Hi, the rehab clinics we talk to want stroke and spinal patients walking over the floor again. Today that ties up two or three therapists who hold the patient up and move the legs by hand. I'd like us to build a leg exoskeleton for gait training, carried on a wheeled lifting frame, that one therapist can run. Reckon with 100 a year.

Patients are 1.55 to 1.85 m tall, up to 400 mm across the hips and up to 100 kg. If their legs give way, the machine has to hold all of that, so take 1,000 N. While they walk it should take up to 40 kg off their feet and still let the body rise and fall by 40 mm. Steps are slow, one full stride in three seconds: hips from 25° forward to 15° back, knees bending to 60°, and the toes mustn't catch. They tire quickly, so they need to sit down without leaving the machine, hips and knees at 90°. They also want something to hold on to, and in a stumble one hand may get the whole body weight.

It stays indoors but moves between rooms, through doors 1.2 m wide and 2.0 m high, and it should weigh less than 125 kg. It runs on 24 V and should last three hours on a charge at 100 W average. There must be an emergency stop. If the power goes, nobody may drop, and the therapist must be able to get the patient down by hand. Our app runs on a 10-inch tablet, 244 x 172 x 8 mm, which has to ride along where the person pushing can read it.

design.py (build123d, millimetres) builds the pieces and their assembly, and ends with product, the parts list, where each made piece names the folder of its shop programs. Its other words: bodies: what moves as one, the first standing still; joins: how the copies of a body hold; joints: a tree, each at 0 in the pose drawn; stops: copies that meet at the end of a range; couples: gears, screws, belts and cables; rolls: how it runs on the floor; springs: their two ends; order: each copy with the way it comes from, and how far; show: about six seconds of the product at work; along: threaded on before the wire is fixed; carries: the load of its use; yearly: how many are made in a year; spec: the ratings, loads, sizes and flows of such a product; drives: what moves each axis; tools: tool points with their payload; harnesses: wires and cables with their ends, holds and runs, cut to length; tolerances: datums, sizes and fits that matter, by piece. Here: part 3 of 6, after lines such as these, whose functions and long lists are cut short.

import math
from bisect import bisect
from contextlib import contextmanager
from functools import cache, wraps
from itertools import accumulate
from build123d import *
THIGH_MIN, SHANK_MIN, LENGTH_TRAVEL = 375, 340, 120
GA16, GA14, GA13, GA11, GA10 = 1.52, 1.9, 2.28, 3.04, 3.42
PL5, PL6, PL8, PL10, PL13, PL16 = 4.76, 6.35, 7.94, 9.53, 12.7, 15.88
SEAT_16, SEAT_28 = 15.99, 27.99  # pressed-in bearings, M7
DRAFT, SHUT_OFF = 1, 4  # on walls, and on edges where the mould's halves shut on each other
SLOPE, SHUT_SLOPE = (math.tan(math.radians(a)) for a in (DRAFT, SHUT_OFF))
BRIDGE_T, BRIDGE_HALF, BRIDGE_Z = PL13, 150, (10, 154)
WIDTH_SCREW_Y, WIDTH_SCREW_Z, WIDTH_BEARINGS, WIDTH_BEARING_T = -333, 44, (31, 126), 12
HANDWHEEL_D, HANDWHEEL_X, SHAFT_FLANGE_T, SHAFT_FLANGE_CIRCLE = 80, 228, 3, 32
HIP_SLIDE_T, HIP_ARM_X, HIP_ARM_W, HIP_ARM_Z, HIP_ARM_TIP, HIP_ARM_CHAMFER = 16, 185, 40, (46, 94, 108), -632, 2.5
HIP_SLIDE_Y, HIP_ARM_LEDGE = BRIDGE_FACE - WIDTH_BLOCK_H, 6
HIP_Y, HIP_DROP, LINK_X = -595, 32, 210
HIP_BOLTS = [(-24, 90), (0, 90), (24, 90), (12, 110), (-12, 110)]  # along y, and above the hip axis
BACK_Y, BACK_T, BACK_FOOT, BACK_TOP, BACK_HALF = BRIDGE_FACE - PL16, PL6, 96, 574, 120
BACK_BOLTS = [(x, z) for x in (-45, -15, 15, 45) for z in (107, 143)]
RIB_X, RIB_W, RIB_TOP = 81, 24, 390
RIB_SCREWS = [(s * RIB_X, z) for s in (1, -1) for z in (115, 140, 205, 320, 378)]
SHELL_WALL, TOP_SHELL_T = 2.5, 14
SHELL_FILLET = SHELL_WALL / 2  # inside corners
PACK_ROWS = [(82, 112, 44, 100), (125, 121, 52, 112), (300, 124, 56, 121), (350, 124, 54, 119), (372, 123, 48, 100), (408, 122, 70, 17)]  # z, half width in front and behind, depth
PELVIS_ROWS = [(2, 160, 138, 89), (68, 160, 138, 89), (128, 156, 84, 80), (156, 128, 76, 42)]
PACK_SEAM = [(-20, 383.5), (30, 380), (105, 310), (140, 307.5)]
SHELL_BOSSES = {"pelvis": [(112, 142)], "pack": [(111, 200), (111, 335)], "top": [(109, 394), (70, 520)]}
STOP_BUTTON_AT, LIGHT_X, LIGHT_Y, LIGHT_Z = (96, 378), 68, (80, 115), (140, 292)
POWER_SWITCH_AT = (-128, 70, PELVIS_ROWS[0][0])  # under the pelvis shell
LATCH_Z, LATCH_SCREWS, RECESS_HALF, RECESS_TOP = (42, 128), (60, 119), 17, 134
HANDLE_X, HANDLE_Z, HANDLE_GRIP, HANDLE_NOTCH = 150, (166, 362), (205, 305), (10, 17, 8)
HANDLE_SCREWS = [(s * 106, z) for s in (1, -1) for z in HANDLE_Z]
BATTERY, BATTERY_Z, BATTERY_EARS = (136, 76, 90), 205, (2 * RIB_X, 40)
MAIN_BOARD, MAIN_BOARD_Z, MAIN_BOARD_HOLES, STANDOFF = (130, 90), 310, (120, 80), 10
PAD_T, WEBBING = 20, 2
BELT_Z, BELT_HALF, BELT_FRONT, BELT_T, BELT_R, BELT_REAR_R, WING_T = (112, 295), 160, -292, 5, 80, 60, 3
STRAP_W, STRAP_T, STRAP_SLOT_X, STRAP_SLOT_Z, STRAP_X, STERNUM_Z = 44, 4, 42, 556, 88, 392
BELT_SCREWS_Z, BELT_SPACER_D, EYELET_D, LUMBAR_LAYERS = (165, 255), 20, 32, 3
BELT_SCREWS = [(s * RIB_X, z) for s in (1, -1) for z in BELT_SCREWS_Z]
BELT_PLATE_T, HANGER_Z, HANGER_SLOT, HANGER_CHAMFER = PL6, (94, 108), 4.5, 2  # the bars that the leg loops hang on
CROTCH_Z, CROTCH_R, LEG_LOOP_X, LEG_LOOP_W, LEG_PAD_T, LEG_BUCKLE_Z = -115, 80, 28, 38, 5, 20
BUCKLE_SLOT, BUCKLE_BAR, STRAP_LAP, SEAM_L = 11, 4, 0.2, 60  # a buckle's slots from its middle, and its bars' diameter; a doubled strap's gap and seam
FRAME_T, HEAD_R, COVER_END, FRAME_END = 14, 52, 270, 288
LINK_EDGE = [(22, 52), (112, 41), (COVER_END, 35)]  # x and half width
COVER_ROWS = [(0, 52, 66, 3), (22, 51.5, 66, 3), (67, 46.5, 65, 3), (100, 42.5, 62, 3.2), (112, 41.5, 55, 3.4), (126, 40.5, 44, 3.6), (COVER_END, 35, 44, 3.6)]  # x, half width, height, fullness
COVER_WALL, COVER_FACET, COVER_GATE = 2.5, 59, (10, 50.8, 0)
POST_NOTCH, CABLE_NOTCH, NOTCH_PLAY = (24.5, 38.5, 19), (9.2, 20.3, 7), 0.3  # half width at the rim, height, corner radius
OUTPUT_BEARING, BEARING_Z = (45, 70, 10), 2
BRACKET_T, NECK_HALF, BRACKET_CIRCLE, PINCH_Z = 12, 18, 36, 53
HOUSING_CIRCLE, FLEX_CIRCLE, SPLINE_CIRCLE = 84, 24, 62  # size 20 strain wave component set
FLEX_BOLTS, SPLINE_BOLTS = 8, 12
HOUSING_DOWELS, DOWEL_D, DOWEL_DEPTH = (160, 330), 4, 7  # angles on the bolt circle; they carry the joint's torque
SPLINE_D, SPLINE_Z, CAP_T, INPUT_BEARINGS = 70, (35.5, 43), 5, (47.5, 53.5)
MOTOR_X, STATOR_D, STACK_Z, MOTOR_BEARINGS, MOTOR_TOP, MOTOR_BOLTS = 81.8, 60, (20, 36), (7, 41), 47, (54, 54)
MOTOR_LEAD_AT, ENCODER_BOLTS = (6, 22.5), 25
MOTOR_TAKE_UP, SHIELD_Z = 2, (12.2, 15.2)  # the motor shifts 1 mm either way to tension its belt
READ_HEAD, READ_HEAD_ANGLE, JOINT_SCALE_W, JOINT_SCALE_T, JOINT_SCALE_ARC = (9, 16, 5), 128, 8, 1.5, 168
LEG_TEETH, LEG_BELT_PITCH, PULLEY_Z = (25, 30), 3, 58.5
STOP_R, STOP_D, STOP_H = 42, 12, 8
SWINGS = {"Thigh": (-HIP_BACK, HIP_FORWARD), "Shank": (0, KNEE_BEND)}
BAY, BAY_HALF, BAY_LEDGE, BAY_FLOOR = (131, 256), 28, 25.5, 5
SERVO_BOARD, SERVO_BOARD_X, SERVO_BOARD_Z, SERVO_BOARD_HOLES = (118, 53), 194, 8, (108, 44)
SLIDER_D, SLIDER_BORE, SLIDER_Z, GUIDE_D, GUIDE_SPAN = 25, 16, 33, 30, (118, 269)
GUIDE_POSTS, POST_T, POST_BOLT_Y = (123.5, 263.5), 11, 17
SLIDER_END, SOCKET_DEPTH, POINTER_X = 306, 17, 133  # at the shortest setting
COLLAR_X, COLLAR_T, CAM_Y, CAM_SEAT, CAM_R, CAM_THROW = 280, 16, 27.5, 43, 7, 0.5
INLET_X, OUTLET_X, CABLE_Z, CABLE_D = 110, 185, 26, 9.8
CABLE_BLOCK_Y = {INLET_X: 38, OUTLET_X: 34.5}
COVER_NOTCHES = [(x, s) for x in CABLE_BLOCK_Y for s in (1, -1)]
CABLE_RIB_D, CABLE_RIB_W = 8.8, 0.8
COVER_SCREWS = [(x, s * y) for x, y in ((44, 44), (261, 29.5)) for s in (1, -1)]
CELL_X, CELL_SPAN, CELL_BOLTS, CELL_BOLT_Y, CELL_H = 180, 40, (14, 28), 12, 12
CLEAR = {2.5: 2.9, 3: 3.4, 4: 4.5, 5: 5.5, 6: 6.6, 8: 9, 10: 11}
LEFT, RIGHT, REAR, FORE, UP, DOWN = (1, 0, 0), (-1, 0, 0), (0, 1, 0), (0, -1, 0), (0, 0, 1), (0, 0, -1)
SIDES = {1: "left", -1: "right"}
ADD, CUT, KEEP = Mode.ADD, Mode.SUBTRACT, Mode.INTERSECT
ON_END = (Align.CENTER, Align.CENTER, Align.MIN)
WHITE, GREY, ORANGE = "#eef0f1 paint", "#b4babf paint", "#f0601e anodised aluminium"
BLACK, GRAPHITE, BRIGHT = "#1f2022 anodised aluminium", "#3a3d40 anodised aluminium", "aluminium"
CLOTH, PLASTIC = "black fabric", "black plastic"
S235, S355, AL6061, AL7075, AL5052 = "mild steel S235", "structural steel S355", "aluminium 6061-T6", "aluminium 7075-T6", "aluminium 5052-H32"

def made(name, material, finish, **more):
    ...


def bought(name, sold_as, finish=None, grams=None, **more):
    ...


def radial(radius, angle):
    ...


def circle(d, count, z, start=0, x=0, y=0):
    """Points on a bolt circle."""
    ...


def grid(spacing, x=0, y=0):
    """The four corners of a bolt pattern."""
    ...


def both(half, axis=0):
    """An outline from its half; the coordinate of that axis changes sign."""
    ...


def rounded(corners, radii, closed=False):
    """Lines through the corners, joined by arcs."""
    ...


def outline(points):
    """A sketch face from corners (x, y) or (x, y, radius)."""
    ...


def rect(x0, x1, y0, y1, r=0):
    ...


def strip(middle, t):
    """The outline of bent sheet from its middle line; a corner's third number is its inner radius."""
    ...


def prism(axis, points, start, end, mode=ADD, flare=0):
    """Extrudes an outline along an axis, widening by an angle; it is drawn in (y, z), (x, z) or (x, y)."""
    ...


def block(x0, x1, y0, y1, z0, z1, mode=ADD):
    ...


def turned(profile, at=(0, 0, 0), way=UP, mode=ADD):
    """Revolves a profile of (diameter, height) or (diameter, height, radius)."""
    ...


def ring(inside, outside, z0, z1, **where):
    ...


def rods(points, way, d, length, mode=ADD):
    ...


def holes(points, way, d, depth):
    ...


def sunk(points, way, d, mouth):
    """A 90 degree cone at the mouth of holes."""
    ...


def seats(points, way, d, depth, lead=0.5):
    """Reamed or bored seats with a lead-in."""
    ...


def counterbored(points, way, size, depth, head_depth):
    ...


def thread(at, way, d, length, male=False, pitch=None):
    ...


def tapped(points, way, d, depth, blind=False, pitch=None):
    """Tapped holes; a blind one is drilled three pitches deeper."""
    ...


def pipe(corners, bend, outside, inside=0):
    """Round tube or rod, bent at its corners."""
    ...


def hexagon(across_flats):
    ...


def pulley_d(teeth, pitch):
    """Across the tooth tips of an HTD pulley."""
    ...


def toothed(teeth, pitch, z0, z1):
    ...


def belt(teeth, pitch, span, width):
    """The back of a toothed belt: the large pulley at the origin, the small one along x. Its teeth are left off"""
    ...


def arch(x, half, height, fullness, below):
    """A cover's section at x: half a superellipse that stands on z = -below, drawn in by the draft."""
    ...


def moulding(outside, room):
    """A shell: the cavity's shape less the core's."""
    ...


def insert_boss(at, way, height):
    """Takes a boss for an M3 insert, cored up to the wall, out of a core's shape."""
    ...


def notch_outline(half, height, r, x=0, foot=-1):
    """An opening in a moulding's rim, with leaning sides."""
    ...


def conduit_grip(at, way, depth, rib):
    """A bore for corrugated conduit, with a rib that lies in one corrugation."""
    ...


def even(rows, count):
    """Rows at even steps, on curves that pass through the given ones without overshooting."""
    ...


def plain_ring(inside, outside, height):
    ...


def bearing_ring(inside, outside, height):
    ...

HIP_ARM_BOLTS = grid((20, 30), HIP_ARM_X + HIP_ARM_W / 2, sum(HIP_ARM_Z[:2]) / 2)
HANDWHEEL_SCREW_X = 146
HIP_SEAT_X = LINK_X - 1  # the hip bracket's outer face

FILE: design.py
def hip_arm(s):
    low, step, high = HIP_ARM_Z
    rear, inner, outer = HIP_SLIDE_Y - HIP_SLIDE_T - HIP_Y, s * HIP_ARM_X, s * (HIP_ARM_X + HIP_ARM_W)
    tip = HIP_ARM_TIP - HIP_Y
    with BuildPart() as p:
        prism("x", [(rear, low), (rear, step), (rear - 18, step, 8), (rear - 30, high, 6), (22, high, 10), (tip, low + 26, 8), (tip, low, 4)], *sorted((inner, outer)))
        prism("x", rect(tip - 10, rear + 10, step, high + 10), *sorted((outer - s * HIP_ARM_LEDGE, outer)), CUT)
        chamfer(p.faces().sort_by(Axis.X)[-1 if s > 0 else 0].edges(), HIP_ARM_CHAMFER)
        prism("x", rect(-50, 36, low - 10, high + 10), *sorted((inner, s * HIP_SEAT_X)), CUT)  # the hip bracket's seat
        prism("x", rect(46, rear - 26, low + 7, step - 4, 10), *sorted((inner, outer - s * 6)), CUT)  # lightening pocket
        tapped([(s * HIP_SEAT_X, y, z - HIP_DROP) for y, z in HIP_BOLTS], (s, 0, 0), 6, 10, True)
        tapped([(s * x, rear, z) for x, z in HIP_ARM_BOLTS], FORE, 6, 13, True)
    return p.part


@made("Left hip arm", AL7075, GRAPHITE)
def make_left_hip_arm():  # y = 0 on the hip axis
    return hip_arm(1)


@made("Right hip arm", AL7075, GRAPHITE)
def make_right_hip_arm():
    return hip_arm(-1)


# ======================================================================== Back unit; y = 0 on the back plate's rear face

@made("Back frame", AL6061, BLACK)
def make_back_frame():  # its foot lies between bridge and back plate, and its two ribs carry the patient's moment down to it
    outer, inner = RIB_X + RIB_W / 2, RIB_X - RIB_W / 2
    with BuildPart() as p:
        prism("y", both([(outer, BACK_FOOT, 8), (outer, RIB_TOP, 6), (inner, RIB_TOP, 6), (inner, BRIDGE_Z[1], 10)]), 0, PL16)
        holes([(x, 0, z) for x, z in BACK_BOLTS], REAR, CLEAR[6], PL16)
        tapped([(x, 0, z) for x, z in RIB_SCREWS], REAR, 6, PL16)
        tapped([(x, 0, z) for x, z in BELT_SCREWS], REAR, 8, PL16)
        tapped([(x, PL16, z) for x, z in grid(BATTERY_EARS, y=BATTERY_Z)], FORE, 4, 8, True)
    return p.part


def back_outline(grow, foot, top=BACK_TOP, corner=3):
    return both([(BACK_HALF + grow, foot, corner), (BACK_HALF + grow, 430, 200), (82 + 0.75 * grow, top + grow, 16 + grow)])


def shell_screws(*shells):
    return [(s * x, z) for name in shells for x, z in SHELL_BOSSES[name] for s in SIDES]


@made("Back plate", AL7075, BRIGHT)
def make_back_plate():
    with BuildPart() as p:
        prism("y", back_outline(0, BACK_FOOT), -BACK_T, 0)
        for s in SIDES:
            prism("y", rect(s * STRAP_SLOT_X - STRAP_W / 2 - 1, s * STRAP_SLOT_X + STRAP_W / 2 + 1, STRAP_SLOT_Z - 3, STRAP_SLOT_Z + 3, 1), -BACK_T, 0, CUT)
        for half, low, high in ((72, 400, 505), (48, 284, 380), (48, 185, 262)):  # lightening windows
            prism("y", rect(-half, half, low, high, 20), -BACK_T, 0, CUT)
        holes([(x, 0, z) for x, z in BACK_BOLTS + RIB_SCREWS + HANDLE_SCREWS], FORE, CLEAR[6], BACK_T)
        sunk([(x, -BACK_T, z) for x, z in RIB_SCREWS], REAR, CLEAR[6], 13.5)
        holes([(x, 0, z) for x, z in shell_screws(*SHELL_BOSSES)], FORE, 3.8, BACK_T)
        holes([(x, 0, z) for x, z in BELT_SCREWS], FORE, CLEAR[8], BACK_T)
        tapped([(x, 0, z) for x, z in grid(MAIN_BOARD_HOLES, y=MAIN_BOARD_Z)], FORE, 3, BACK_T)
    return p.part


def hood(rows, wall=0):
    """A loft upward through (z, half width in front, half width behind, depth); with a wall, the room inside."""
    wires = []
    for k, (z, half, rear, depth) in enumerate(rows):
        z += wall * ((k == 0) - 1.6 * (k == len(rows) - 1)) - 0.6 * wall * (k == len(rows) - 2)
        r, side = min(22, depth / 3) - wall, max(depth - 1.2 * (half - rear), 0.3 * depth)
        points = both([(half - wall, -5), (half - wall - SLOPE * (side + 5), side, r), (rear - wall / 2, depth - wall, r)])
        wires.append(Pos(0, 0, z) * Rot(X=DRAFT * ((k == 0) - (k == len(rows) - 1))) * outline(points).outer_wire())
    return Solid.make_loft(wires, ruled=True).split(Plane((0, -bool(wall), 0), z_dir=REAR), Keep.TOP)


def flange_screws(s, out=0):
    return [(s * (PELVIS_ROWS[0][1] + out), y, z) for y, z, _ in circle(SHAFT_FLANGE_CIRCLE, 4, 0, 45, WIDTH_SCREW_Y - BACK_Y, WIDTH_SCREW_Z)]


@made("Shaft flange", "PA12", GREY)
def make_shaft_flange():  # closes the pelvis shell round a handwheel's shaft
    with BuildPart() as p:
        turned([(18.6, 0), (46, 0), (42, SHAFT_FLANGE_T), (18.6, SHAFT_FLANGE_T)])
        holes(circle(SHAFT_FLANGE_CIRCLE, 4, 0, 45), UP, 3.8, SHAFT_FLANGE_T)
    return p.part


@made("Pelvis shell", "PA12", GREY)
def make_pelvis_shell():
    half, depth = PELVIS_ROWS[0][1], PELVIS_ROWS[0][3]
    y, floor = WIDTH_SCREW_Y - BACK_Y, PELVIS_ROWS[0][0]
    with BuildPart() as p:
        add(hood(PELVIS_ROWS))
        for s in SIDES:
            turned([(0, -2), (48, -2), (46, 0), (0, 0)], (s * half, y, WIDTH_SCREW_Z), (s, 0, 0))
        add(hood(PELVIS_ROWS, SHELL_WALL), mode=CUT)
        for s in SIDES:
            rods(flange_screws(s), (-s, 0, 0), 8, 6.5)
            holes(flange_screws(s), (-s, 0, 0), 4, 6.5)
        prism("z", both([(100, -1), (100, 30), (50, 72)]), 126, 170, CUT)  # open to the pack
        block(-66, 66, -1, 74, 0, floor + 5, CUT)  # round the bridge's tongue and the cables
        block(-BRIDGE_HALF - 1, BRIDGE_HALF + 1, -1, 13, 0, floor + 5, CUT)  # for the lower rail's blocks
        holes([(-half - 3, y, WIDTH_SCREW_Z)], LEFT, 20, 2 * half + 6)
        holes([(s * HANDWHEEL_SCREW_X, y, 0) for s in SIDES], UP, 8, floor + 5)  # for the set screws' key
        rods([POWER_SWITCH_AT], UP, 24, 5)
        holes([(*POWER_SWITCH_AT[:2], 0)], UP, 16.3, floor + 8)
        rods([(s * LEG_CABLE_AT[0], LEG_CABLE_AT[1], floor + 2) for s in SIDES], UP, CABLE_D + 3.6, 10)
        for s in SIDES:  # slit into two fingers, which snap into a corrugation of the hip cable
            conduit_grip((s * LEG_CABLE_AT[0], LEG_CABLE_AT[1], 0), UP, floor + 12, floor + 10)
            block(s * LEG_CABLE_AT[0] - 1.5, s * LEG_CABLE_AT[0] + 1.5, LEG_CABLE_AT[1] - 8, LEG_CABLE_AT[1] + 8, floor + 3, floor + 12, CUT)
        for x, z in shell_screws("pelvis"):
            prism("y", rect(*sorted((x - math.copysign(5, x), math.copysign(135, x))), z - 5, z + 5, 2), 0, 10)
            holes([(x, 0, z)], REAR, 4, 8)
        rods([(0, depth - 1, LATCH_SCREWS[0])], FORE, 10, 9)
        holes([(0, depth, LATCH_SCREWS[0])], FORE, 4, 8)
    return p.part


LEG_CABLE_AT = (105, 68)
LATCH_Y = PELVIS_ROWS[0][3]


def light_strip(s, grow=0):
    """The outline that a light strip takes out of the pack's wall."""
    x = s * LIGHT_X
    return rect(x - 2.3 - grow, x + 2.3 + grow, LIGHT_Z[0] - grow, LIGHT_Z[1] + grow, 1.5)


def latch_recess(wall=0):
    """The room for the latch plate; with a wall, its back."""
    with BuildPart() as p:
        prism("y", rect(-RECESS_HALF - wall, RECESS_HALF + wall, 60, RECESS_TOP + wall, 4 + wall), LATCH_Y - wall, 130, flare=DRAFT)
        fillet(p.faces().sort_by(Axis.Y)[0].edges(), SHELL_FILLET + wall)
    return p.part


def pack_outside():
    with BuildPart() as p:
        add(hood(PACK_ROWS))
        prism("x", [*PACK_SEAM, (140, 420), (-20, 420)], -130, 130, CUT)
        add(latch_recess(), mode=CUT)
        holes([(0, LATCH_Y, LATCH_SCREWS[1])], FORE, 4, 6.5)
    return p.part


def pack_room():
    with BuildPart() as p:
        add(hood(PACK_ROWS, SHELL_WALL))
        fillet([edge for edge in p.faces().sort_by(Axis.Z)[0].edges() if edge.center().Y > 0], SHELL_FILLET)
        add(latch_recess(SHELL_WALL), mode=CUT)
        fillet(p.edges(Select.NEW), SHELL_FILLET)
        turned([(0, 0), (9, 0), (8.6, 6), (0, 6)], (0, LATCH_Y, LATCH_SCREWS[1]), FORE, CUT)
        add(hood(PELVIS_ROWS, -0.4))
        for s in SIDES:
            prism("y", light_strip(s, 0.1), *LIGHT_Y, flare=-DRAFT)
            for z in HANDLE_Z:
                prism("x", [(y, a, *r) for a, y, *r in notch_outline(*HANDLE_NOTCH, z)], *sorted((s * 100, s * 130)))
        block(-130, 130, -1, HANDLE_NOTCH[1], PELVIS_ROWS[-1][0] - 4, HANDLE_Z[0])  # the lower notches open on the pelvis shell
        for x, z in shell_screws("pack"):
            insert_boss((x, 0, z), REAR, 80)
    return p.part


@made("Pack shell", "PC-ABS V0", WHITE)
def make_pack_shell():
    return moulding(pack_outside(), pack_room())


STOP_BUTTON_PLACE = Pos(0, *STOP_BUTTON_AT) * Rot(X=-DRAFT)


def button_turret(d, top, depth):
    """Round behind, and running forward into the hood."""
    return STOP_BUTTON_PLACE * Solid.make_loft([Pos(0, 0, z) * outline(both([(r + 1, -30), (r, r, r - 0.5)])).outer_wire() for z, r in ((top, d / 2), (top - depth, d / 2 + depth / 6))], ruled=True)

def top_outside():
    with BuildPart() as p:
        prism("y", back_outline(1, PACK_SEAM[1][1] - 10), 0, TOP_SHELL_T, flare=-DRAFT)
        fillet(p.faces().sort_by(Axis.Y)[-1].edges(), 2.5)
        add(hood(PACK_ROWS).split(Plane.XY.offset(PACK_SEAM[-1][1] - 4), Keep.TOP))
        fillet([edge for edge in p.edges(Select.NEW) if abs(edge.center().Y - TOP_SHELL_T) < 0.01], SHELL_FILLET)
        add(button_turret(34, 0, 26))
        add(STOP_BUTTON_PLACE * Solid.make_cylinder(14, 30), mode=CUT)
        for k in range(-5, 6):  # flutes
            prism("y", rect(16 * k - 2.5, 16 * k + 2.5, 420, 538 - 1.5 * k * k, 2), TOP_SHELL_T - 1, TOP_SHELL_T + 1, CUT)
    return p.part


def top_room():
    with BuildPart() as p:
        prism("y", back_outline(1 - SHELL_WALL, PACK_SEAM[1][1] - 12), -1, TOP_SHELL_T - SHELL_WALL - 0.5, flare=-DRAFT)
        fillet(p.faces().sort_by(Axis.Y)[-1].edges(), SHELL_FILLET)
        add(hood(PACK_ROWS, SHELL_WALL))
        prism("x", [*((a, b + 0.4) for a, b in PACK_SEAM), (140, 60), (-20, 60)], -130, 130)
        add(button_turret(29, -3, 23))
        for s in SIDES:
            prism("y", rect(s * STRAP_SLOT_X - STRAP_W / 2 - 2.5, s * STRAP_SLOT_X + STRAP_W / 2 + 2.5, STRAP_SLOT_Z - 6.5, BACK_TOP + 10), -1, TOP_SHELL_T + 1, flare=-SHUT_OFF)
        for x, z in shell_screws("top"):
            insert_boss((x, 0, z), REAR, 50)
    return p.part


@made("Top shell", "PC-ABS V0", GREY)
def make_top_shell():
    with BuildPart() as p:
        add(moulding(top_outside(), top_room()))
        add(STOP_BUTTON_PLACE * Pos(0, 0, -4) * Solid.make_cylinder(8.25, 5), mode=CUT)  # drilled, for a 16 mm panel button
    return p.part


def light_lens(s):  # lit by the lamps on the main board, with no light guide between
    with BuildPart() as p:
        add(hood(PACK_ROWS))
        add(hood(PACK_ROWS, SHELL_WALL), mode=CUT)
        prism("y", light_strip(s), *LIGHT_Y, KEEP, -DRAFT)
    return p.part


@made("Left light lens", "resin", "#7df0b4 plastic")
def make_left_light_lens():
    return light_lens(1)


@made("Right light lens", "resin", "#7df0b4 plastic")
def make_right_light_lens():
    return light_lens(-1)


@made("Latch plate", AL5052, WHITE)
def make_latch_plate():
    with BuildPart() as p:
        prism("y", rect(-15, 15, *LATCH_Z, 4), 0, GA11)
        holes([(0, 0, z) for z in LATCH_SCREWS], REAR, 3.8, GA11)
    return p.part


CARRY_D, CARRY_BEND = 16, 22
CARRY_PATH = [(95, 0, HANDLE_Z[0]), (HANDLE_X, 0, HANDLE_Z[0]), (HANDLE_X, 0, HANDLE_Z[1]), (95, 0, HANDLE_Z[1])]


@made("Carry handle", "aluminium 6063-T6", WHITE)
def make_carry_handle():
    with BuildPart() as p:
        pipe(CARRY_PATH, CARRY_BEND, CARRY_D)
        tapped([(x, -CARRY_D / 2, z) for x, z in HANDLE_SCREWS if x > 0], REAR, 6, CARRY_D)
    return p.part


@bought("Carry grip", "silicone grip hose 15.5 x 23", "#c9c9c4 plastic", 25, material="silicone")
def make_carry_grip():
    return plain_ring(CARRY_D - 0.5, 23, HANDLE_GRIP[1] - HANDLE_GRIP[0])


STOP_SWITCH = "emergency stop button 16 mm, latching, two NC contacts 3 A"


@bought("Emergency stop body", STOP_SWITCH, "#e8c020 plastic", 20)
def make_emergency_stop_body():
    with BuildPart() as p:
        turned([(0, -28), (16, -28), (16, 0), (25, 0), (25, 7), (0, 7)])
        thread((0, 0, 0), DOWN, 16, 12, male=True, pitch=1)
    return p.part


@bought("Emergency stop button", STOP_SWITCH, "#d0202c plastic", 6)
def make_emergency_stop_button():
    with BuildPart() as p:
        turned([(0, 7), (29, 7), (29, 21, 5), (0, 21)])
    return p.part


@bought("Power switch", "latching push switch 16 mm, 24 V 5 A", "stainless steel", 14)
def make_power_switch():
    with BuildPart() as p:
        turned([(0, -24), (16, -24), (16, 0), (18, 0), (17, 1.5), (0, 1.5)])
        thread((0, 0, 0), DOWN, 16, 12, male=True, pitch=1)
    return p.part


@bought("Panel nut", "panel nut M16 x 1", PLASTIC, 1)
def make_panel_nut():
    with BuildPart() as p:
        rods([(0, 0, 0)], UP, 22, 5)
        tapped([(0, 0, 0)], UP, 16, 5, pitch=1)
    return p.part


@bought("Battery", "lithium battery pack 24 V 16 Ah, 30 A, 60 A peak, with protection board and thermistor", "#2a4f9a plastic", 1700)
def make_battery():  # 21 cells of size 21700, 384 Wh
    w, d, h = BATTERY
    with BuildPart() as p:
        prism("y", rect(-w / 2, w / 2, -h / 2, h / 2, 8), 0, d)
        prism("y", rect(-RIB_X - 7, RIB_X + 7, -27, 27, 5), PL16, PL16 + 3.5)
        holes([(x, PL16, z) for x, z in grid(BATTERY_EARS)], REAR, CLEAR[4], 4)
    return p.part


@bought("Standoff", "hex standoff M3 x 10, male and female", "brass", 2)
def make_standoff():
    with BuildPart() as p:
        prism("z", hexagon(5.5), 0, STANDOFF)
        rods([(0, 0, 0)], DOWN, 3, 4.5)
        thread((0, 0, 0), DOWN, 3, 4.5, male=True)
        tapped([(0, 0, STANDOFF)], DOWN, 3, 7)
    return p.part


def bare_board(size, spacing):
    with BuildSketch() as s:
        RectangleRounded(*size, 3)
        with Locations(*grid(spacing)):
            Circle(1.6, mode=CUT)
    return s.sketch


@made("Main board", "FR4", "green")
def make_main_board():
    with BuildPart() as p:
        extrude(bare_board(MAIN_BOARD, MAIN_BOARD_HOLES), amount=1.6)
    return p.part


# ======================================================================== Harness

BELT_BACK = -BACK_T - PAD_T - WEBBING
BELT_MID = (BELT_BACK + BELT_FRONT) / 2
BELT_PLATE_Y = BELT_BACK - BELT_T - STRAP_T
TRUNK_Y = (BELT_PLATE_Y - BELT_PLATE_T - LUMBAR_LAYERS * PAD_T + BELT_FRONT + BELT_T) / 2  # the middle of the patient's trunk


def pad_outline(grow):
    return back_outline(grow - 3, BACK_FOOT + 3 - grow, STRAP_SLOT_Z - 6, 6 + grow)


@made("Back pad", "foam", "#3a3a3c plastic")
def make_back_pad():  # its holes clear the screw heads
    with BuildPart() as p:
        prism("y", pad_outline(0), -BACK_T - PAD_T, -BACK_T)
        holes([(x, -BACK_T, z) for x, z in shell_screws(*SHELL_BOSSES) + HANDLE_SCREWS], FORE, 18, PAD_T)
        holes([(x, -BACK_T, z) for x, z in BACK_BOLTS[1::2]], FORE, 18, PAD_T)
        x, z = BACK_BOLTS[0]
        prism("y", rect(x - 9, 9 - x, 0, z + 9, 9), -BACK_T - PAD_T, -BACK_T, CUT)
        holes([(x, -BACK_T, z) for x, z in BELT_SCREWS], FORE, BELT_SPACER_D + 1, PAD_T)
    return p.part


def upholstery(grow, rear):
    with BuildPart() as p:
        prism("y", pad_outline(grow), -BACK_T - PAD_T - grow, rear)
        fillet(p.faces().sort_by(Axis.Y)[0].edges(), 4 + grow)
    return p.part


@made("Back pad cover", "fabric", CLOTH)
def make_back_pad_cover():
    with BuildPart() as p:
        add(upholstery(WEBBING, -BACK_T))
        add(upholstery(0, 0), mode=CUT)
        holes([(x, BELT_BACK, z) for x, z in BELT_SCREWS], REAR, EYELET_D + 1, WEBBING)
    return p.part


def loop(x0, x1, y0, y1, r, t, gap=1):
    """A band closed into a rounded rectangle of these outer sizes; its ends meet in the middle of the side at y0."""
    x0, x1, y0, y1, middle = x0 + t / 2, x1 - t / 2, y0 + math.copysign(t / 2, y1 - y0), y1 - math.copysign(t / 2, y1 - y0), (x0 + x1) / 2
    return strip([(middle + gap / 2, y0), (x1, y0, r - t), (x1, y1, r - t), (x0, y1, r - t), (x0, y0, r - t), (middle - gap / 2, y0)], t)


@made("Chest belt", "fabric", CLOTH)
def make_chest_belt():
    x, front, back = BELT_HALF - BELT_T / 2, BELT_FRONT + BELT_T / 2, BELT_BACK - BELT_T / 2
    with BuildPart() as p:
        prism("z", strip(both([(0.5, front), (x, front, BELT_R - BELT_T), (x, back, BELT_REAR_R - BELT_T)]), BELT_T), *BELT_Z)
        holes([(x, BELT_BACK, z) for x, z in BELT_SCREWS], FORE, BELT_SPACER_D + 1, BELT_T)
    return p.part


@bought("Belt eyelet", "brass sail eyelet 20 mm with washer", "brass", 5, material="brass C260")
def make_belt_eyelet():  # as set
    half = BELT_T / 2
    with BuildPart() as p:
        turned(both([(BELT_SPACER_D + 0.1, half + 0.5), (EYELET_D, half + 0.5), (EYELET_D, half), (BELT_SPACER_D + 1, half)], 1))
    return p.part


@made("Belt spacer", AL6061, BRIGHT)
def make_belt_spacer():  # reaches through pad and belt, so that its M8 screw clamps metal only
    return plain_ring(CLEAR[8], BELT_SPACER_D, -BACK_T - BELT_PLATE_Y)


HANGER_SLOTS = [[(s * LEG_LOOP_X + k * LEG_LOOP_W / 2, HANGER_Z[1] + HANGER_SLOT / 2) for k in (-1, 1)] for s in (1, -1)]


@made("Belt plate", AL6061, BLACK)
def make_belt_plate():  # inside the belt, bolted to the back frame's ribs; each leg loop hangs on the bar under a slot
    (low, high), half, t = BELT_SCREWS_Z, RIB_X + 15, BELT_PLATE_T
    spots = [(x, -t, z) for x, z in BELT_SCREWS]
    with BuildPart() as p:
        prism("y", both([(62, HANGER_Z[0], 8), (half, low - 12, 15), (half, high + 15, 15)]), -t, 0)
        with BuildSketch(Plane.XZ):
            for (x0, z), (x1, _) in HANGER_SLOTS:
                SlotCenterPoint(((x0 + x1) / 2, z), (x1, z), HANGER_SLOT)
        extrude(amount=t, mode=CUT)
        chamfer([edge for face in p.faces().filter_by(Plane.XZ) for wire in face.inner_wires() for edge in wire.edges()], HANGER_CHAMFER)
        prism("y", rect(-62, 62, low - 10, high - 10, 25), -t, 0, CUT)
        holes(spots, REAR, CLEAR[8], t)
        sunk(spots, REAR, CLEAR[8], 17.92)
    return p.part


@made("Lumbar pad", "foam", CLOTH)
def make_lumbar_pad():  # cloth-faced; layers are added or peeled off until the patient's hip lies on the drives' axis, 116 mm ahead of three
    with BuildPart() as p:
        prism("y", rect(-100, 100, BELT_Z[0] + 4, BELT_Z[1] - 4, 30), -PAD_T, 0)
    return p.part


@made("Belt wing", "fabric", CLOTH)
def make_belt_wing():  # on each side of the belt; it narrows to the strap, and spreads its pull
    x, y = BELT_HALF + WING_T / 2, BELT_FRONT - WING_T / 2
    with BuildPart() as p:
        prism("z", strip([(x, BELT_MID + 50), (x, y, BELT_R), (20, y)], WING_T), -62, 62)
        prism("y", both([(2 * x, 62), (70, 62, 20), (42, 30, 15), (0, 30)], 1), 2 * y, 0, KEEP)
    return p.part


def buckle(width):
    """x runs along the strap, which lies under z = 0, comes up through a slot and turns back over the end bar."""
    half, bar = width / 2 + 1, BUCKLE_SLOT + WEBBING / 2
    with BuildPart() as p:
        prism("z", rect(3 - bar, bar - 3, -half - 3, half + 3), 0, 8)
        chamfer(p.edges().group_by(Axis.Z)[-1], 1.5)
        block(-0.3, 0.3, -half - 3, half + 3, 7, 8, CUT)
        for s in SIDES:
            rods([(s * (bar + BUCKLE_BAR / 2), -half, BUCKLE_BAR / 2)], REAR, BUCKLE_BAR, 2 * half)
            prism("y", rect(-bar - 6, bar + 6, -1, 6, 2), *sorted((s * half, s * (half + 3))))
    return p.part


@bought("Buckle", "side release buckle for 50 mm webbing", "#2c2d30 plastic", 20, material="acetal (POM)")
def make_buckle():
    return buckle(50)


@bought("Instep buckle", "side release buckle for 38 mm webbing", "#2c2d30 plastic", 13, material="acetal (POM)")
def make_instep_buckle():
    return buckle(38)


@bought("Small buckle", "side release buckle for 25 mm webbing", "#2c2d30 plastic", 7, material="acetal (POM)")
def make_small_buckle():
    return buckle(25)


@bought("Sling buckle", "steel quick-release harness buckle for 38 mm webbing, 15 kN", "blackened steel", 60)
def make_sling_buckle():
    return buckle(LEG_LOOP_W)


# A strap is drawn in its buckle's axes, by its middle line; each end begins at its tip
OVER_BAR = BUCKLE_BAR + WEBBING / 2
ROUND_BAR = [(BUCKLE_SLOT, OVER_BAR, BUCKLE_BAR / 2), (BUCKLE_SLOT, -WEBBING / 2, BUCKLE_BAR / 2)]


def straight_end(length):
    """An end that lies back on its own strap for this length."""
    lying, start = STRAP_LAP + WEBBING / 2, BUCKLE_SLOT + 17
    return [(start + length, lying), (start, lying, 4), (start - 8, OVER_BAR, 4), *ROUND_BAR]


def curved_end(flat, r, sweep):
    """An end that lies back on its own strap, through an angle of the bend that follows the flat."""
    radius, landing = r + 1.5 * WEBBING + STRAP_LAP, 20

    def spot(angle, onward):
        (up, along), (ahead, down) = radial(radius, angle), radial(onward, angle)
        return flat + along + ahead, up - down - r - WEBBING

    slant = (OVER_BAR - spot(landing, 0)[1]) / math.sin(math.radians(landing))
    corner = spot(landing, radius * math.tan(math.radians(sweep - landing) / 2))
    return [spot(sweep, 3), (*corner, radius - WEBBING / 2), (*spot(landing, -slant), 4), *ROUND_BAR]


def other_end(points):
    return both(points)[len(points):]


def webbing(middle, width):
    with BuildPart() as p:
        prism("y", strip(middle, WEBBING), -width / 2, width / 2)
    return p.part


@made("Belt strap", "fabric", CLOTH)
def make_belt_strap():  # one from each wing; one end is sewn back, and the other is pulled tight
    x, r = BELT_HALF + WING_T + WEBBING / 2, BELT_R + WING_T
    return webbing([*curved_end(BELT_HALF - BELT_R, r, 70), (x, -WEBBING / 2, r), (x, BELT_FRONT - BELT_MID)], 50)


CHEST_Y = BELT_FRONT + BELT_T + STRAP_T / 2


def shoulder_strap(s):
    """From the belt's back through the back plate's slot, over its top edge and the shoulder, to the belt's front: these keep the trunk upright."""
    top, behind, tail = BACK_TOP + STRAP_T / 2, STRAP_T + STRAP_T / 2, BELT_BACK - BELT_T - STRAP_T / 2
    middle = [(tail, BELT_Z[1] - 80), (tail, STRAP_SLOT_Z), (behind, STRAP_SLOT_Z), (behind, top), (-150, top), (CHEST_Y, 470), (CHEST_Y, STERNUM_Z - 20), (CHEST_Y, BELT_Z[1] - 40)]
    radii = [0, 12, behind, behind, 120, 70, 0, 0]
    shifts = {6: STRAP_X - STRAP_SLOT_X + 10, 8: -10, 11: BELT_HALF - BELT_R - STRAP_W / 2 - STRAP_X - 14}
    x = STRAP_SLOT_X
    with BuildPart() as p:
        for k, run in enumerate(rounded([(0, *c) for c in middle], radii).order_edges()):
            start = Plane(run @ 0 + Vector(s * x, 0, 0), x_dir=LEFT, z_dir=run % 0) * Face.make_rect(STRAP_W, STRAP_T)
            if run.geom_type == GeomType.LINE:
                way = run @ 1 - run @ 0 + Vector(s * shifts.get(k, 0), 0, 0)
                extrude(start, amount=way.length, dir=way.normalized())
                x += shifts.get(k, 0)
            else:
                revolve(start, Axis(run.arc_center, (run % 0).cross(run % 1)), (run % 0).get_angle(run % 1))
    return p.part


@made("Left shoulder strap", "fabric", CLOTH)
def make_left_shoulder_strap():
    return shoulder_strap(1)


@made("Right shoulder strap", "fabric", CLOTH)
def make_right_shoulder_strap():
    return shoulder_strap(-1)


@made("Sternum strap", "fabric", CLOTH)
def make_sternum_strap():  # one from each shoulder strap
    return webbing([*straight_end(55), (STRAP_X + 18, -WEBBING / 2)], 25)


LEG_BUCKLE_Y, EYE_OFFSET = BELT_FRONT + BELT_T, 1.5 * WEBBING


def under_seat(top, end, less=0):
    """The leg loop's middle line in (y, z), from behind the patient to the front."""
    rear, front = BELT_PLATE_Y + EYE_OFFSET, LEG_BUCKLE_Y + WEBBING / 2
    return [(rear, top), (rear, CROTCH_Z + 105, 60 - less), (rear - 95, CROTCH_Z, 70 - less), (front, CROTCH_Z, CROTCH_R - less), (front, end)]


@made("Leg loop", "fabric", CLOTH)
def make_leg_loop():  # polyester webbing: a box-stitched eye round the belt plate's bar, then between the legs and through its buckle
    (low, high), rear, front = HANGER_Z, BELT_PLATE_Y + EYE_OFFSET, BELT_PLATE_Y - BELT_PLATE_T - EYE_OFFSET
    lying, top = rear - WEBBING - STRAP_LAP, high + EYE_OFFSET
    eye = [(lying, low - 16 - SEAM_L), (lying, low - 16, 4), (front, low - 3, 4), (front, top, 2 * WEBBING), (rear, top, 2 * WEBBING)]
    tail = curved_end(LEG_BUCKLE_Z - CROTCH_Z - CROTCH_R - WEBBING / 2, CROTCH_R, 60)[::-1]
    middle = [*eye, *under_seat(0, 0)[1:-1], *((LEG_BUCKLE_Y - out, LEG_BUCKLE_Z - along, *r) for along, out, *r in tail)]
    with BuildPart() as p:
        prism("x", strip(middle, WEBBING), -LEG_LOOP_W / 2, LEG_LOOP_W / 2)
    return p.part


@made("Eye lining", "fabric", CLOTH)
def make_eye_lining():  # a wear strip, sewn into the leg loop's eye
    (low, high), rear, front = HANGER_Z, WEBBING / 2, -BELT_PLATE_T - WEBBING / 2
    top = high + WEBBING / 2
    with BuildPart() as p:
        prism("x", strip([(front, low), (front, top, WEBBING), (rear, top, WEBBING), (rear, low)], WEBBING), -LEG_LOOP_W / 2, LEG_LOOP_W / 2)
    return p.part


@made("Leg loop pad", "fabric", CLOTH)
def make_leg_loop_pad():  # spacer fabric
    outer, inner = (strip(under_seat(18, -10, t), WEBBING + 2 * t)[5:] for t in (0, LEG_PAD_T))
    with BuildPart() as p:
        prism("x", outer + inner[::-1], -25, 25)
    return p.part


@made("Leg loop tab", "fabric", CLOTH)
def make_leg_loop_tab():  # box-stitched inside the belt, and round the buckle's upper bar
    return webbing([*straight_end(SEAM_L), (BELT_Z[0] + 80 - LEG_BUCKLE_Z, -WEBBING / 2)], LEG_LOOP_W)


# ======================================================================== Leg drive: one set of pieces for both hips and both knees

def on_flange(angles, z):
    return [(*radial(HOUSING_CIRCLE / 2, a), z) for a in angles]


@made("Link frame", AL7075, BLACK)
def make_link_frame():
    bore, outside, _ = OUTPUT_BEARING
    (x0, y0), (x1, y1), (x2, y2) = LINK_EDGE
    board = grid(SERVO_BOARD_HOLES, SERVO_BOARD_X)
    with BuildPart() as p:
        prism("z", both([(-HEAD_R, HEAD_R, HEAD_R), (x0, y0, 200), (x1, y1, 200), (x2, y2, 3), (x2, 24, 6), (FRAME_END, 24, 4)], 1), 0, FRAME_T)
        # output bearing, reducer housing and stops
        holes([(0, 0, 0)], UP, outside - 7, FRAME_T)
        seats([(0, 0, FRAME_T)], DOWN, outside, FRAME_T - BEARING_Z)
        tapped(circle(HOUSING_CIRCLE, 4, FRAME_T), DOWN, 4, 9, True)
        tapped([(*radial(STOP_R, s * sum(ends) / 2), 0) for s in SIDES for ends in SWINGS.values()], UP, 8, FRAME_T)
        seats(on_flange(HOUSING_DOWELS, FRAME_T), DOWN, DOWEL_D - 0.02, DOWEL_DEPTH + 2, 0.3)
        # the joint sensor's pocket and its lead's way, for either hand
        with BuildSketch():
            with Locations(*[Rot(Z=s * READ_HEAD_ANGLE) * Pos(STOP_R, 0, 0) for s in SIDES]):
                RectangleRounded(READ_HEAD[0] + 0.1, READ_HEAD[1] + 0.1, 3.5)
        extrude(amount=READ_HEAD[2] - 0.5, mode=CUT)
        holes(on_flange((READ_HEAD_ANGLE, -READ_HEAD_ANGLE), 0), UP, CLEAR[4], FRAME_T)
        # motor: an oblong seat guides it along the belt
        with BuildSketch(Plane.XY.offset(FRAME_T)):
            with Locations((MOTOR_X, 0)):
                SlotCenterToCenter(MOTOR_TAKE_UP, 64)
        extrude(amount=-2.2, mode=CUT)
        holes([(MOTOR_X, 0, FRAME_T)], DOWN, 25, FRAME_T - MOTOR_BEARINGS[0] + 1.5)
        tapped([(x, y, FRAME_T) for x, y in grid(MOTOR_BOLTS, MOTOR_X)], DOWN, 3, 7, True)
        # board bay, with bosses, ledges and a cooling land
        prism("z", rect(*BAY, -BAY_HALF, BAY_HALF, 5), SERVO_BOARD_Z, FRAME_T, CUT)
        near, far, y = board[0][0] + 4, board[-1][0] - 4, board[-1][1] - 4
        prism("z", both([(BAY[0], y, 3.5), (near, y, 3), (near, BAY_LEDGE, 3.5), (far, BAY_LEDGE, 3.5), (far, y, 3), (BAY[1], y, 3.5)], 1), BAY_FLOOR, SERVO_BOARD_Z, CUT)
        prism("z", rect(*COOLING_LAND, 3), BAY_FLOOR, SERVO_BOARD_Z - 1)
        tapped([(x, y, SERVO_BOARD_Z) for x, y in board], DOWN, 3, SERVO_BOARD_Z)
        # load cell
        tapped([(x, y, 0) for x, y in grid(CELL_BOLTS, CELL_X)], UP, 5, BAY_FLOOR)
        holes([(CELL_X, 0, 0)], UP, 8, BAY_FLOOR)
        prism("z", rect(COVER_GATE[0] - 6, COVER_GATE[0] + 6, COVER_GATE[1] - 3.3, HEAD_R + 10, 3.5), FRAME_T - 0.8, FRAME_T, CUT)  # clears the cover's gate mark
        # screws from the inner face
        counterbored([(x, s * POST_BOLT_Y, 0) for x in (*GUIDE_POSTS, COLLAR_X) for s in SIDES], UP, 5, FRAME_T, 5.5)
        counterbored([(x, y, 0) for x, y in COVER_SCREWS], UP, 3, FRAME_T, 3.2)
        counterbored([(x, s * (y - 1.5), 0) for x, y in CABLE_BLOCK_Y.items() for s in SIDES], UP, 3, FRAME_T, 3.2)
    return p.part


COOLING_LAND = (138, 174, -11, 11)
CROSSED_ROLLER = "crossed roller bearing CRBH 4510 UU, 45x70x10"
STRAIN_WAVE = "strain wave reducer, size 20 component set, 100:1"
LEG_MOTOR = "frameless brushless motor 60 mm, 24 V 150 W, 0.42 N m"
ENCODER = "multi-turn absolute kit encoder, battery-free, 3.3 V, serial, bore 8"
JOINT_ENCODER = "absolute magnetic arc encoder, read head and scale, 3.3 V, PWM, 0.02 degrees"


@bought("Output bearing inner", CROSSED_ROLLER, "steel", 65)
def make_output_bearing_inner():
    return bearing_ring(OUTPUT_BEARING[0], 57, OUTPUT_BEARING[2])


@bought("Output bearing outer", CROSSED_ROLLER, "steel", 85)
def make_output_bearing_outer():
    return bearing_ring(57.1, *OUTPUT_BEARING[1:])


@made("Output hub", AL7075, BRIGHT)
def make_output_hub():
    d, top = OUTPUT_BEARING[0] + 0.01, BEARING_Z + OUTPUT_BEARING[2]
    with BuildPart() as p:
        turned([(0, -2), (d - 1, -2), (d, -1.5), (d, top), (51, top), (51, FRAME_T), (15.98, FRAME_T), (15.98, FRAME_T + 2), (15, FRAME_T + 2.5), (0, FRAME_T + 2.5)])
        tapped(circle(FLEX_CIRCLE, FLEX_BOLTS, FRAME_T) + circle(BRACKET_CIRCLE, FLEX_BOLTS, FRAME_T, 22.5), DOWN, 5, FRAME_T + 2)
    return p.part


@bought("Flexspline", STRAIN_WAVE, "steel", 55)
def make_flexspline():
    low, high = SPLINE_Z
    with BuildPart() as p:
        turned([(16, FRAME_T), (34, FRAME_T), (34, FRAME_T + 1.5), (49.8, FRAME_T + 1.5), (49.8, low), (50.8, low), (50.8, high - 0.5), (48.4, high - 0.5), (48.4, FRAME_T + 2.2), (34, FRAME_T + 2.2), (34, FRAME_T + 3), (16, FRAME_T + 3)])
        holes(circle(FLEX_CIRCLE, FLEX_BOLTS, FRAME_T), UP, CLEAR[5], 3)
    return p.part


@bought("Circular spline", STRAIN_WAVE, "blackened steel", 110)
def make_circular_spline():
    with BuildPart() as p:
        ring(51, SPLINE_D - 0.02, *SPLINE_Z)
        holes(circle(SPLINE_CIRCLE, SPLINE_BOLTS, SPLINE_Z[0]), UP, 3.5, 8)
    return p.part


WAVE_HUB_Z = 29


@bought("Wave generator", STRAIN_WAVE, "steel", 115)
def make_wave_generator():
    low, high = SPLINE_Z
    with BuildPart() as p:
        turned([(10, WAVE_HUB_Z), (20, WAVE_HUB_Z), (20, low), (48.2, low), (48.2, high - 1), (10, high - 1)])
        tapped([(10, 0, WAVE_HUB_Z + 3)], RIGHT, 3, 5.5)
    return p.part


@made("Reducer housing", AL7075, BLACK)
def make_reducer_housing():  # its spigot clamps the output bearing
    d, foot, top = OUTPUT_BEARING[1] - 0.03, BEARING_Z + OUTPUT_BEARING[2], SPLINE_Z[1] + CAP_T
    with BuildPart() as p:
        turned([(62, foot), (d - 1, foot), (d, foot + 0.5), (d, FRAME_T + 0.1), (92, FRAME_T + 0.1), (92, FRAME_T + 5), (76, FRAME_T + 5), (76, top), (SPLINE_D + 1.6, top), (SPLINE_D, top - 1),
                (SPLINE_D, SPLINE_Z[0]), (55, SPLINE_Z[0]), (55, FRAME_T + 6), (62, FRAME_T + 2)])
        holes(circle(HOUSING_CIRCLE, 4, FRAME_T) + on_flange((READ_HEAD_ANGLE, -READ_HEAD_ANGLE), FRAME_T), UP, CLEAR[4], 5)
        seats(on_flange(HOUSING_DOWELS, FRAME_T + 5), DOWN, DOWEL_D, 5, 0.3)
        tapped(circle(SPLINE_CIRCLE, SPLINE_BOLTS, SPLINE_Z[0]), DOWN, 3, 8.5, True)
    return p.part


SEAL_GROOVE_Z = SPLINE_Z[1] + 2.2


@made("Input cap", AL7075, BLACK)
def make_input_cap():
    d, foot, (low, high), z = SPLINE_D - 0.03, SPLINE_Z[1], INPUT_BEARINGS, SEAL_GROOVE_Z
    with BuildPart() as p:
        turned([(17, foot), (d - 1, foot), (d, foot + 0.5), (d, z - 0.65), (d - 1.6, z - 0.65), (d - 1.6, z + 0.65), (d, z + 0.65), (d, foot + CAP_T), (26, foot + CAP_T), (26, high + 5),
                (16.6, high + 5), (SEAT_16, high + 4.7), (SEAT_16, high), (13.5, high), (13.5, low + 5), (SEAT_16, low + 5), (SEAT_16, foot + 0.5)])
        holes(circle(SPLINE_CIRCLE, SPLINE_BOLTS, foot), UP, CLEAR[3], CAP_T)
    return p.part


@bought("Cap seal", "ORING 68x1", material="rubber NBR")
def make_cap_seal():
    with BuildPart() as p:
        Torus(34.55, 0.5)
    return p.part


@bought("Lip seal", "shaft seal 10x16x4 NBR", "black rubber", 1, material="rubber NBR")
def make_lip_seal():
    with BuildPart() as p:
        turned([(14, 0), (16.2, 0), (16.2, 4), (11.5, 4), (9.6, 1.5), (9.6, 1), (11.5, 1), (12.5, 3), (14, 3)])
    return p.part


SHAFT_END, PULLEY_SCREW_Z = PULLEY_Z + 10.5, PULLEY_Z + 5.75


def pulley_end():
    """The 8 mm end of a shaft, from its tip down."""
    return [(0, SHAFT_END), (7, SHAFT_END), (8, SHAFT_END - 0.5)]


@made("Input shaft", "stainless steel 303", "stainless steel")
def make_input_shaft():
    with BuildPart() as p:
        turned([*pulley_end(), (8, INPUT_BEARINGS[0]), (10, INPUT_BEARINGS[0]), (10, WAVE_HUB_Z + 0.5), (9, WAVE_HUB_Z), (0, WAVE_HUB_Z)])
        block(3.5, 5, -4, 4, PULLEY_Z + 2, SHAFT_END, CUT)
        block(4.5, 6, -4, 4, WAVE_HUB_Z, WAVE_HUB_Z + 6, CUT)
    return p.part


@made("Rotor shaft", "stainless steel 303", "stainless steel")
def make_rotor_shaft():
    (low, high), (a, b) = MOTOR_BEARINGS, STACK_Z
    with BuildPart() as p:
        turned([*pulley_end(), (8, high), (10.4, high), (10.4, b), (13, b), (13.96, b - 0.5), (13.96, a), (17, a), (17, a - 3), (10.4, a - 3), (10.4, low + 5), (8, low + 5), (8, low + 0.5), (7, low), (0, low)])
        block(3.5, 5, -4, 4, PULLEY_Z + 2, SHAFT_END, CUT)
    return p.part


@bought("Stator", LEG_MOTOR, "copper", 215)
def make_stator():
    a, b = STACK_Z
    with BuildPart() as p:
        ring(36, STATOR_D, a, b)
        with Locations((0, 0, (a + b) / 2)), PolarLocations(22.6, 12, 15):
            Box(8, 8.6, b - a + 8)  # coils
    return p.part


@bought("Rotor", LEG_MOTOR, "blackened steel", 80)
def make_rotor():
    with BuildPart() as p:
        ring(14, 35, *STACK_Z)
        with Locations((0, 0, sum(STACK_Z) / 2)), PolarLocations(17.5, 14):
            Box(4, 1, 20, mode=CUT)  # gaps between magnets
    return p.part


@made("Motor housing", AL6061, BLACK)
def make_motor_housing():
    foot, high = FRAME_T - 2, MOTOR_BEARINGS[1]
    with BuildPart() as p:
        turned([(STATOR_D + 1.6, foot), (63.2, foot), (63.97, foot + 0.4), (63.97, FRAME_T), (86, FRAME_T), (86, FRAME_T + 4), (65, FRAME_T + 4), (65, high + 2), (63, high + 3), (34, high + 3), (34, MOTOR_TOP),
                (13, MOTOR_TOP), (13, high + 5.1), (SEAT_16, high + 5.1), (SEAT_16, high + 0.3), (16.6, high), (57, high), (57, STACK_Z[1]), (STATOR_D, STACK_Z[1]),
                (STATOR_D, SHIELD_Z[1]), (STATOR_D + 1, SHIELD_Z[1]), (STATOR_D + 1, foot + 0.3)])
        block(-33, 33, -33, 33, 0, MOTOR_TOP, KEEP)
        with BuildSketch(Plane.XY.offset(FRAME_T)):
            with Locations(*grid(MOTOR_BOLTS)):
                SlotCenterToCenter(MOTOR_TAKE_UP, CLEAR[3])
        extrude(amount=4, mode=CUT)
        holes([(*MOTOR_LEAD_AT, high)], UP, 9, 3)
        tapped(circle(ENCODER_BOLTS, 2, MOTOR_TOP, 90), DOWN, 3, MOTOR_TOP - high)
    return p.part


@made("Motor shield", AL6061, BLACK)
def make_motor_shield():  # carries the lower bearing, so that the motor moves as one
    d, (low, high), seat = STATOR_D + 1.03, SHIELD_Z, MOTOR_BEARINGS[0]
    with BuildPart() as p:
        turned([(13, seat - 1), (21, seat - 1), (22, seat - 0.5), (22, low), (d, low), (d, high - 0.2), (d - 0.4, high), (16.6, high), (SEAT_16, high - 0.3), (SEAT_16, seat), (13, seat)])
    return p.part


@bought("Joint sensor", JOINT_ENCODER, PLASTIC, 2)
def make_joint_sensor():  # reads the joint itself: if it and the motor's encoder disagree, the gait stops
    w, length, h = READ_HEAD
    with BuildPart() as p:
        prism("z", rect(-w / 2, w / 2, -length / 2, length / 2, 3.5), -0.5, h - 0.5)
    return p.part


def scale_arc(width):
    """On a joint bracket's face, opposite the stop groove."""
    with BuildSketch() as s:
        with BuildLine(mode=Mode.PRIVATE):
            track = CenterArc((0, 0), STOP_R, 180 - JOINT_SCALE_ARC / 2, JOINT_SCALE_ARC)
        SlotArc(track, width)
    return Pos(0, 0, -1) * s.sketch


@bought("Joint scale", JOINT_ENCODER, "#4a3a30 plastic", 7)
def make_joint_scale():
    with BuildPart() as p:
        extrude(scale_arc(JOINT_SCALE_W), amount=JOINT_SCALE_T, dir=DOWN)
    return p.part


@bought("Encoder", ENCODER, PLASTIC, 12)
def make_encoder():
    with BuildPart() as p:
        prism("z", both([(-16, 16, 15), (19, 16, 3)], 1), 0, 8)
        holes([(0, 0, 0)], UP, 14.2, 8)
        holes(circle(ENCODER_BOLTS, 2, 0, 90), UP, 3.2, 8)
    return p.part


@bought("Encoder disc", ENCODER, BRIGHT, 3)
def make_encoder_disc():
    return plain_ring(8.03, 14, 7)


def leg_pulley(teeth, flanges):
    d = pulley_d(teeth, LEG_BELT_PITCH)
    with BuildPart() as p:
        toothed(teeth, LEG_BELT_PITCH, 2, 10.5)
        rods([(0, 0, z) for z in flanges], UP, d + 4, 1)
        rods([(0, 0, 0)], UP, 10.4, 1)
        holes([(0, 0, 0)], UP, 8, 11)
        tapped([(d / 2, 0, PULLEY_SCREW_Z - PULLEY_Z)], RIGHT, 3, d / 2 - 3.5)
    return p.part


@bought("Motor pulley", "timing pulley HTD 3M, 25 teeth, 6 wide", BRIGHT, 10)
def make_motor_pulley():
    return leg_pulley(LEG_TEETH[0], (1, 9.5))


@bought("Input pulley", "timing pulley HTD 3M, 30 teeth, 6 wide", BRIGHT, 15)
def make_input_pulley():  # open on top: the belt is turned onto it
    return leg_pulley(LEG_TEETH[1], (1,))


@bought("Drive belt", "toothed belt HTD 246-3M-6", "black rubber", 4, material="rubber")
def make_drive_belt():
    with BuildPart() as p:
        belt(LEG_TEETH, LEG_BELT_PITCH, MOTOR_X, 6)
    return p.part


@bought("Stop stud", "steel stop stud M8 with polyurethane buffer 12 x 8", "#30302e plastic", 9)
def make_stop_stud():
    with BuildPart() as p:
        turned([(0, -12), (8, -12), (8, 0), (STOP_D, 0), (STOP_D, STOP_H, 1), (0, STOP_H)])
        prism("z", hexagon(4), STOP_H - 4, STOP_H, CUT)
        thread((0, 0, 0), DOWN, 8, 12, male=True)
    return p.part


@made("Servo board", "FR4", "green")
def make_servo_board():
    with BuildPart() as p:
        extrude(bare_board(SERVO_BOARD, SERVO_BOARD_HOLES), amount=1.6)
        holes([(CELL_X - SERVO_BOARD_X, 0, 0)], UP, 8, 1.6)  # the load cell's lead
    return p.part


@bought("Thermal pad", "self-adhesive silicone thermal pad 35 x 20 x 1", "#7fa8d0 plastic", 2, material="silicone")
def make_thermal_pad():
    with BuildPart() as p:
        Box(35, 20, 1, align=ON_END)
    return p.part


@cache
def cover_body(wall):
    """The cover's outside, or with a wall the room in it: a round head, tall over the motor, low over the slide."""
    _, radius, height, fullness = COVER_ROWS[0]
    radius, height = radius - wall, height - wall
    head = [(-radius * c, radius * math.sqrt(1 - c * c), height * (1 - c ** fullness) ** (1 / fullness), fullness) for c in (math.cos(math.radians(a)) for a in (7, 12, 18, 25, 35, 45, 55, 65, 78))]
    rest = [(x + wall * (x == COVER_END) - 0.5 * wall * (100 < x < COVER_END), half - wall, high - wall, n) for x, half, high, n in COVER_ROWS]
    body = Solid.make_loft([arch(*row, bool(wall)) for row in even(head + rest, 40)])
    return body.split(Plane.XY.offset(COVER_FACET - wall), Keep.BOTTOM)


WINDOW_T = 1.5
WINDOW_Z = COVER_ROWS[-1][2] - WINDOW_T
WINDOW_SPAN = (POINTER_X - 5, POINTER_X + LENGTH_TRAVEL + 5)

@cache
def cover_outside():
    with BuildPart() as p:
        add(cover_body(0))
        prism("z", rect(WINDOW_SPAN[0] - 0.2, WINDOW_SPAN[1] + 0.2, -4.7, 4.7, 4.5), WINDOW_Z, COVER_FACET, CUT)
    return p.part


def cover_room():
    with BuildPart() as p:
        add(cover_body(COVER_WALL).split(Plane((COVER_END - 2, 0, 0), z_dir=(1, 0, SLOPE)), Keep.BOTTOM))
        fillet(p.faces().sort_by(Axis.X)[-1].edges().sort_by(SortBy.LENGTH)[-1], COVER_WALL / 2)
        fillet(p.faces().filter_by(Plane.XY).sort_by(Axis.Z)[-1].edges(), COVER_WALL)
        prism("x", notch_outline(*POST_NOTCH), COVER_END - 4, COVER_END + 10)  # round the guide post
        prism("z", rect(WINDOW_SPAN[0] + 2, WINDOW_SPAN[1] - 2, -2.7, 2.7, 2.5), 30, COVER_FACET)
        for x, side in COVER_NOTCHES:
            prism("y", notch_outline(*CABLE_NOTCH, x), *sorted((side * 20, side * 50)))
        for x, y in COVER_SCREWS:
            insert_boss((x, y, 0), UP, COVER_FACET)
            prism("y", [(x + a, z) for a, z in both([(3, 0), (3.6, COVER_FACET)])], *sorted(y + math.copysign(a, y) for a in (2.1, 9)), CUT)  # web to the wall
    return p.part


@made("Link cover", "PC-ABS", WHITE)
def make_link_cover():  # one moulding serves both thighs and both shanks
    return moulding(cover_outside(), cover_room())


SCALE_TICKS = [(POINTER_X + x, 3.2 if x % 10 == 0 else 1.8) for x in range(0, LENGTH_TRAVEL + 1, 5)]  # place and half length


@made("Scale window", "acrylic", "#4a4f58 plastic")
def make_scale_window():  # smoked; the pointer screw shows through it
    with BuildPart() as p:
        prism("z", rect(*WINDOW_SPAN, -4.5, 4.5, 4.4), 0, WINDOW_T)
        for x, half in SCALE_TICKS:
            block(x - 0.08, x + 0.08, -half, half, WINDOW_T - 0.3, WINDOW_T, CUT)
    return p.part


NOTCH_OUTLINE = notch_outline(*(size - NOTCH_PLAY for size in CABLE_NOTCH), foot=0)


@made("Cable block", "PA12", PLASTIC)
def make_cable_block():  # grips a cable where it leaves the cover; +y is outward
    with BuildPart() as p:
        prism("y", NOTCH_OUTLINE, -4.8, 5)
        chamfer(p.faces().sort_by(Axis.Y)[-1].edges(), 0.8)
        conduit_grip((0, -5, CABLE_Z - FRAME_T), REAR, 10, 0.6)
        block(-0.4, 0.4, -5, 5, CABLE_Z - FRAME_T, 21, CUT)  # springs open for the conduit; the cover then holds it shut
        holes([(0, -1.5, 0)], UP, 4, 6.5)
    return p.part


@made("Notch blank", "PA12", WHITE)
def make_notch_blank():  # shuts an unused outlet flush
    with BuildPart() as p:
        prism("y", NOTCH_OUTLINE, -4.8, 3.2)
        holes([(0, -1.5, 0)], UP, 4, 6.5)
    return p.part


@bought("Blanking plug", "blanking plug 10 mm", "#8c8f92 plastic", 1, material="LDPE")
def make_blanking_plug():
    with BuildPart() as p:
        turned([(0, 0), (7.2, 0), (7.2, -11.6), (8.2, -11.6), (CABLE_RIB_D + 0.8, -9.85), (CABLE_RIB_D - 0.2, -9.85), (CABLE_RIB_D - 0.2, -1), (CABLE_D - 0.2, -1), (CABLE_D - 0.2, 0), (12, 0), (10, 1.2), (0, 1.2)])
        for a in (0, 90):
            with Locations(Pos(0, 0, -12) * Rot(Z=a)):
                Box(12, 1.5, 11, align=ON_END, mode=CUT)
    return p.part


# ---- Length setting

@made("Guide post", AL6061, BLACK)
def make_guide_post():
    with BuildPart() as p:
        prism("x", both([(22, FRAME_T), (22, SLIDER_Z + 18.5, 19)]), -POST_T / 2, POST_T / 2)
        seats([(POST_T / 2, 0, SLIDER_Z)], RIGHT, GUIDE_D, POST_T)
        tapped([(0, s * POST_BOLT_Y, FRAME_T) for s in SIDES], UP, 5, 9, True)
    return p.part


@made("Guide tube", AL6061, BLACK)
def make_guide_tube():  # along z; the slot keys the slider and ends its travel
    with BuildPart() as p:
        ring(SLIDER_D, GUIDE_D - 0.05, *GUIDE_SPAN)
        chamfer(p.edges().filter_by(GeomType.CIRCLE), 0.5)
        prism("x", rect(-3.55, 3.55, POINTER_X - 3.52, POINTER_X + LENGTH_TRAVEL + 3.52, 3.5), -GUIDE_D, 0, CUT)
    return p.part


@made("Slider", AL7075, GRAPHITE)
def make_slider():  # along z; its lower end is pressed into a bracket or fork
    d, top, neck = SLIDER_D - 0.08, GUIDE_SPAN[0], SLIDER_END - SOCKET_DEPTH
    with BuildPart() as p:
        turned([(SLIDER_BORE, top), (d - 2, top), (d, top + 1), (d, neck), (SLIDER_D + 0.04, neck + 0.5), (SLIDER_D + 0.04, SLIDER_END - 1), (SLIDER_D - 1, SLIDER_END), (SLIDER_BORE, SLIDER_END)])
        holes([(-12, 0, POINTER_X)], RIGHT, 8, 1)
        tapped([(-12, 0, POINTER_X)], LEFT, 4, 4.5)
        holes([(-13, 0, SLIDER_END - SOCKET_DEPTH / 2)], LEFT, 6, 26)
    return p.part
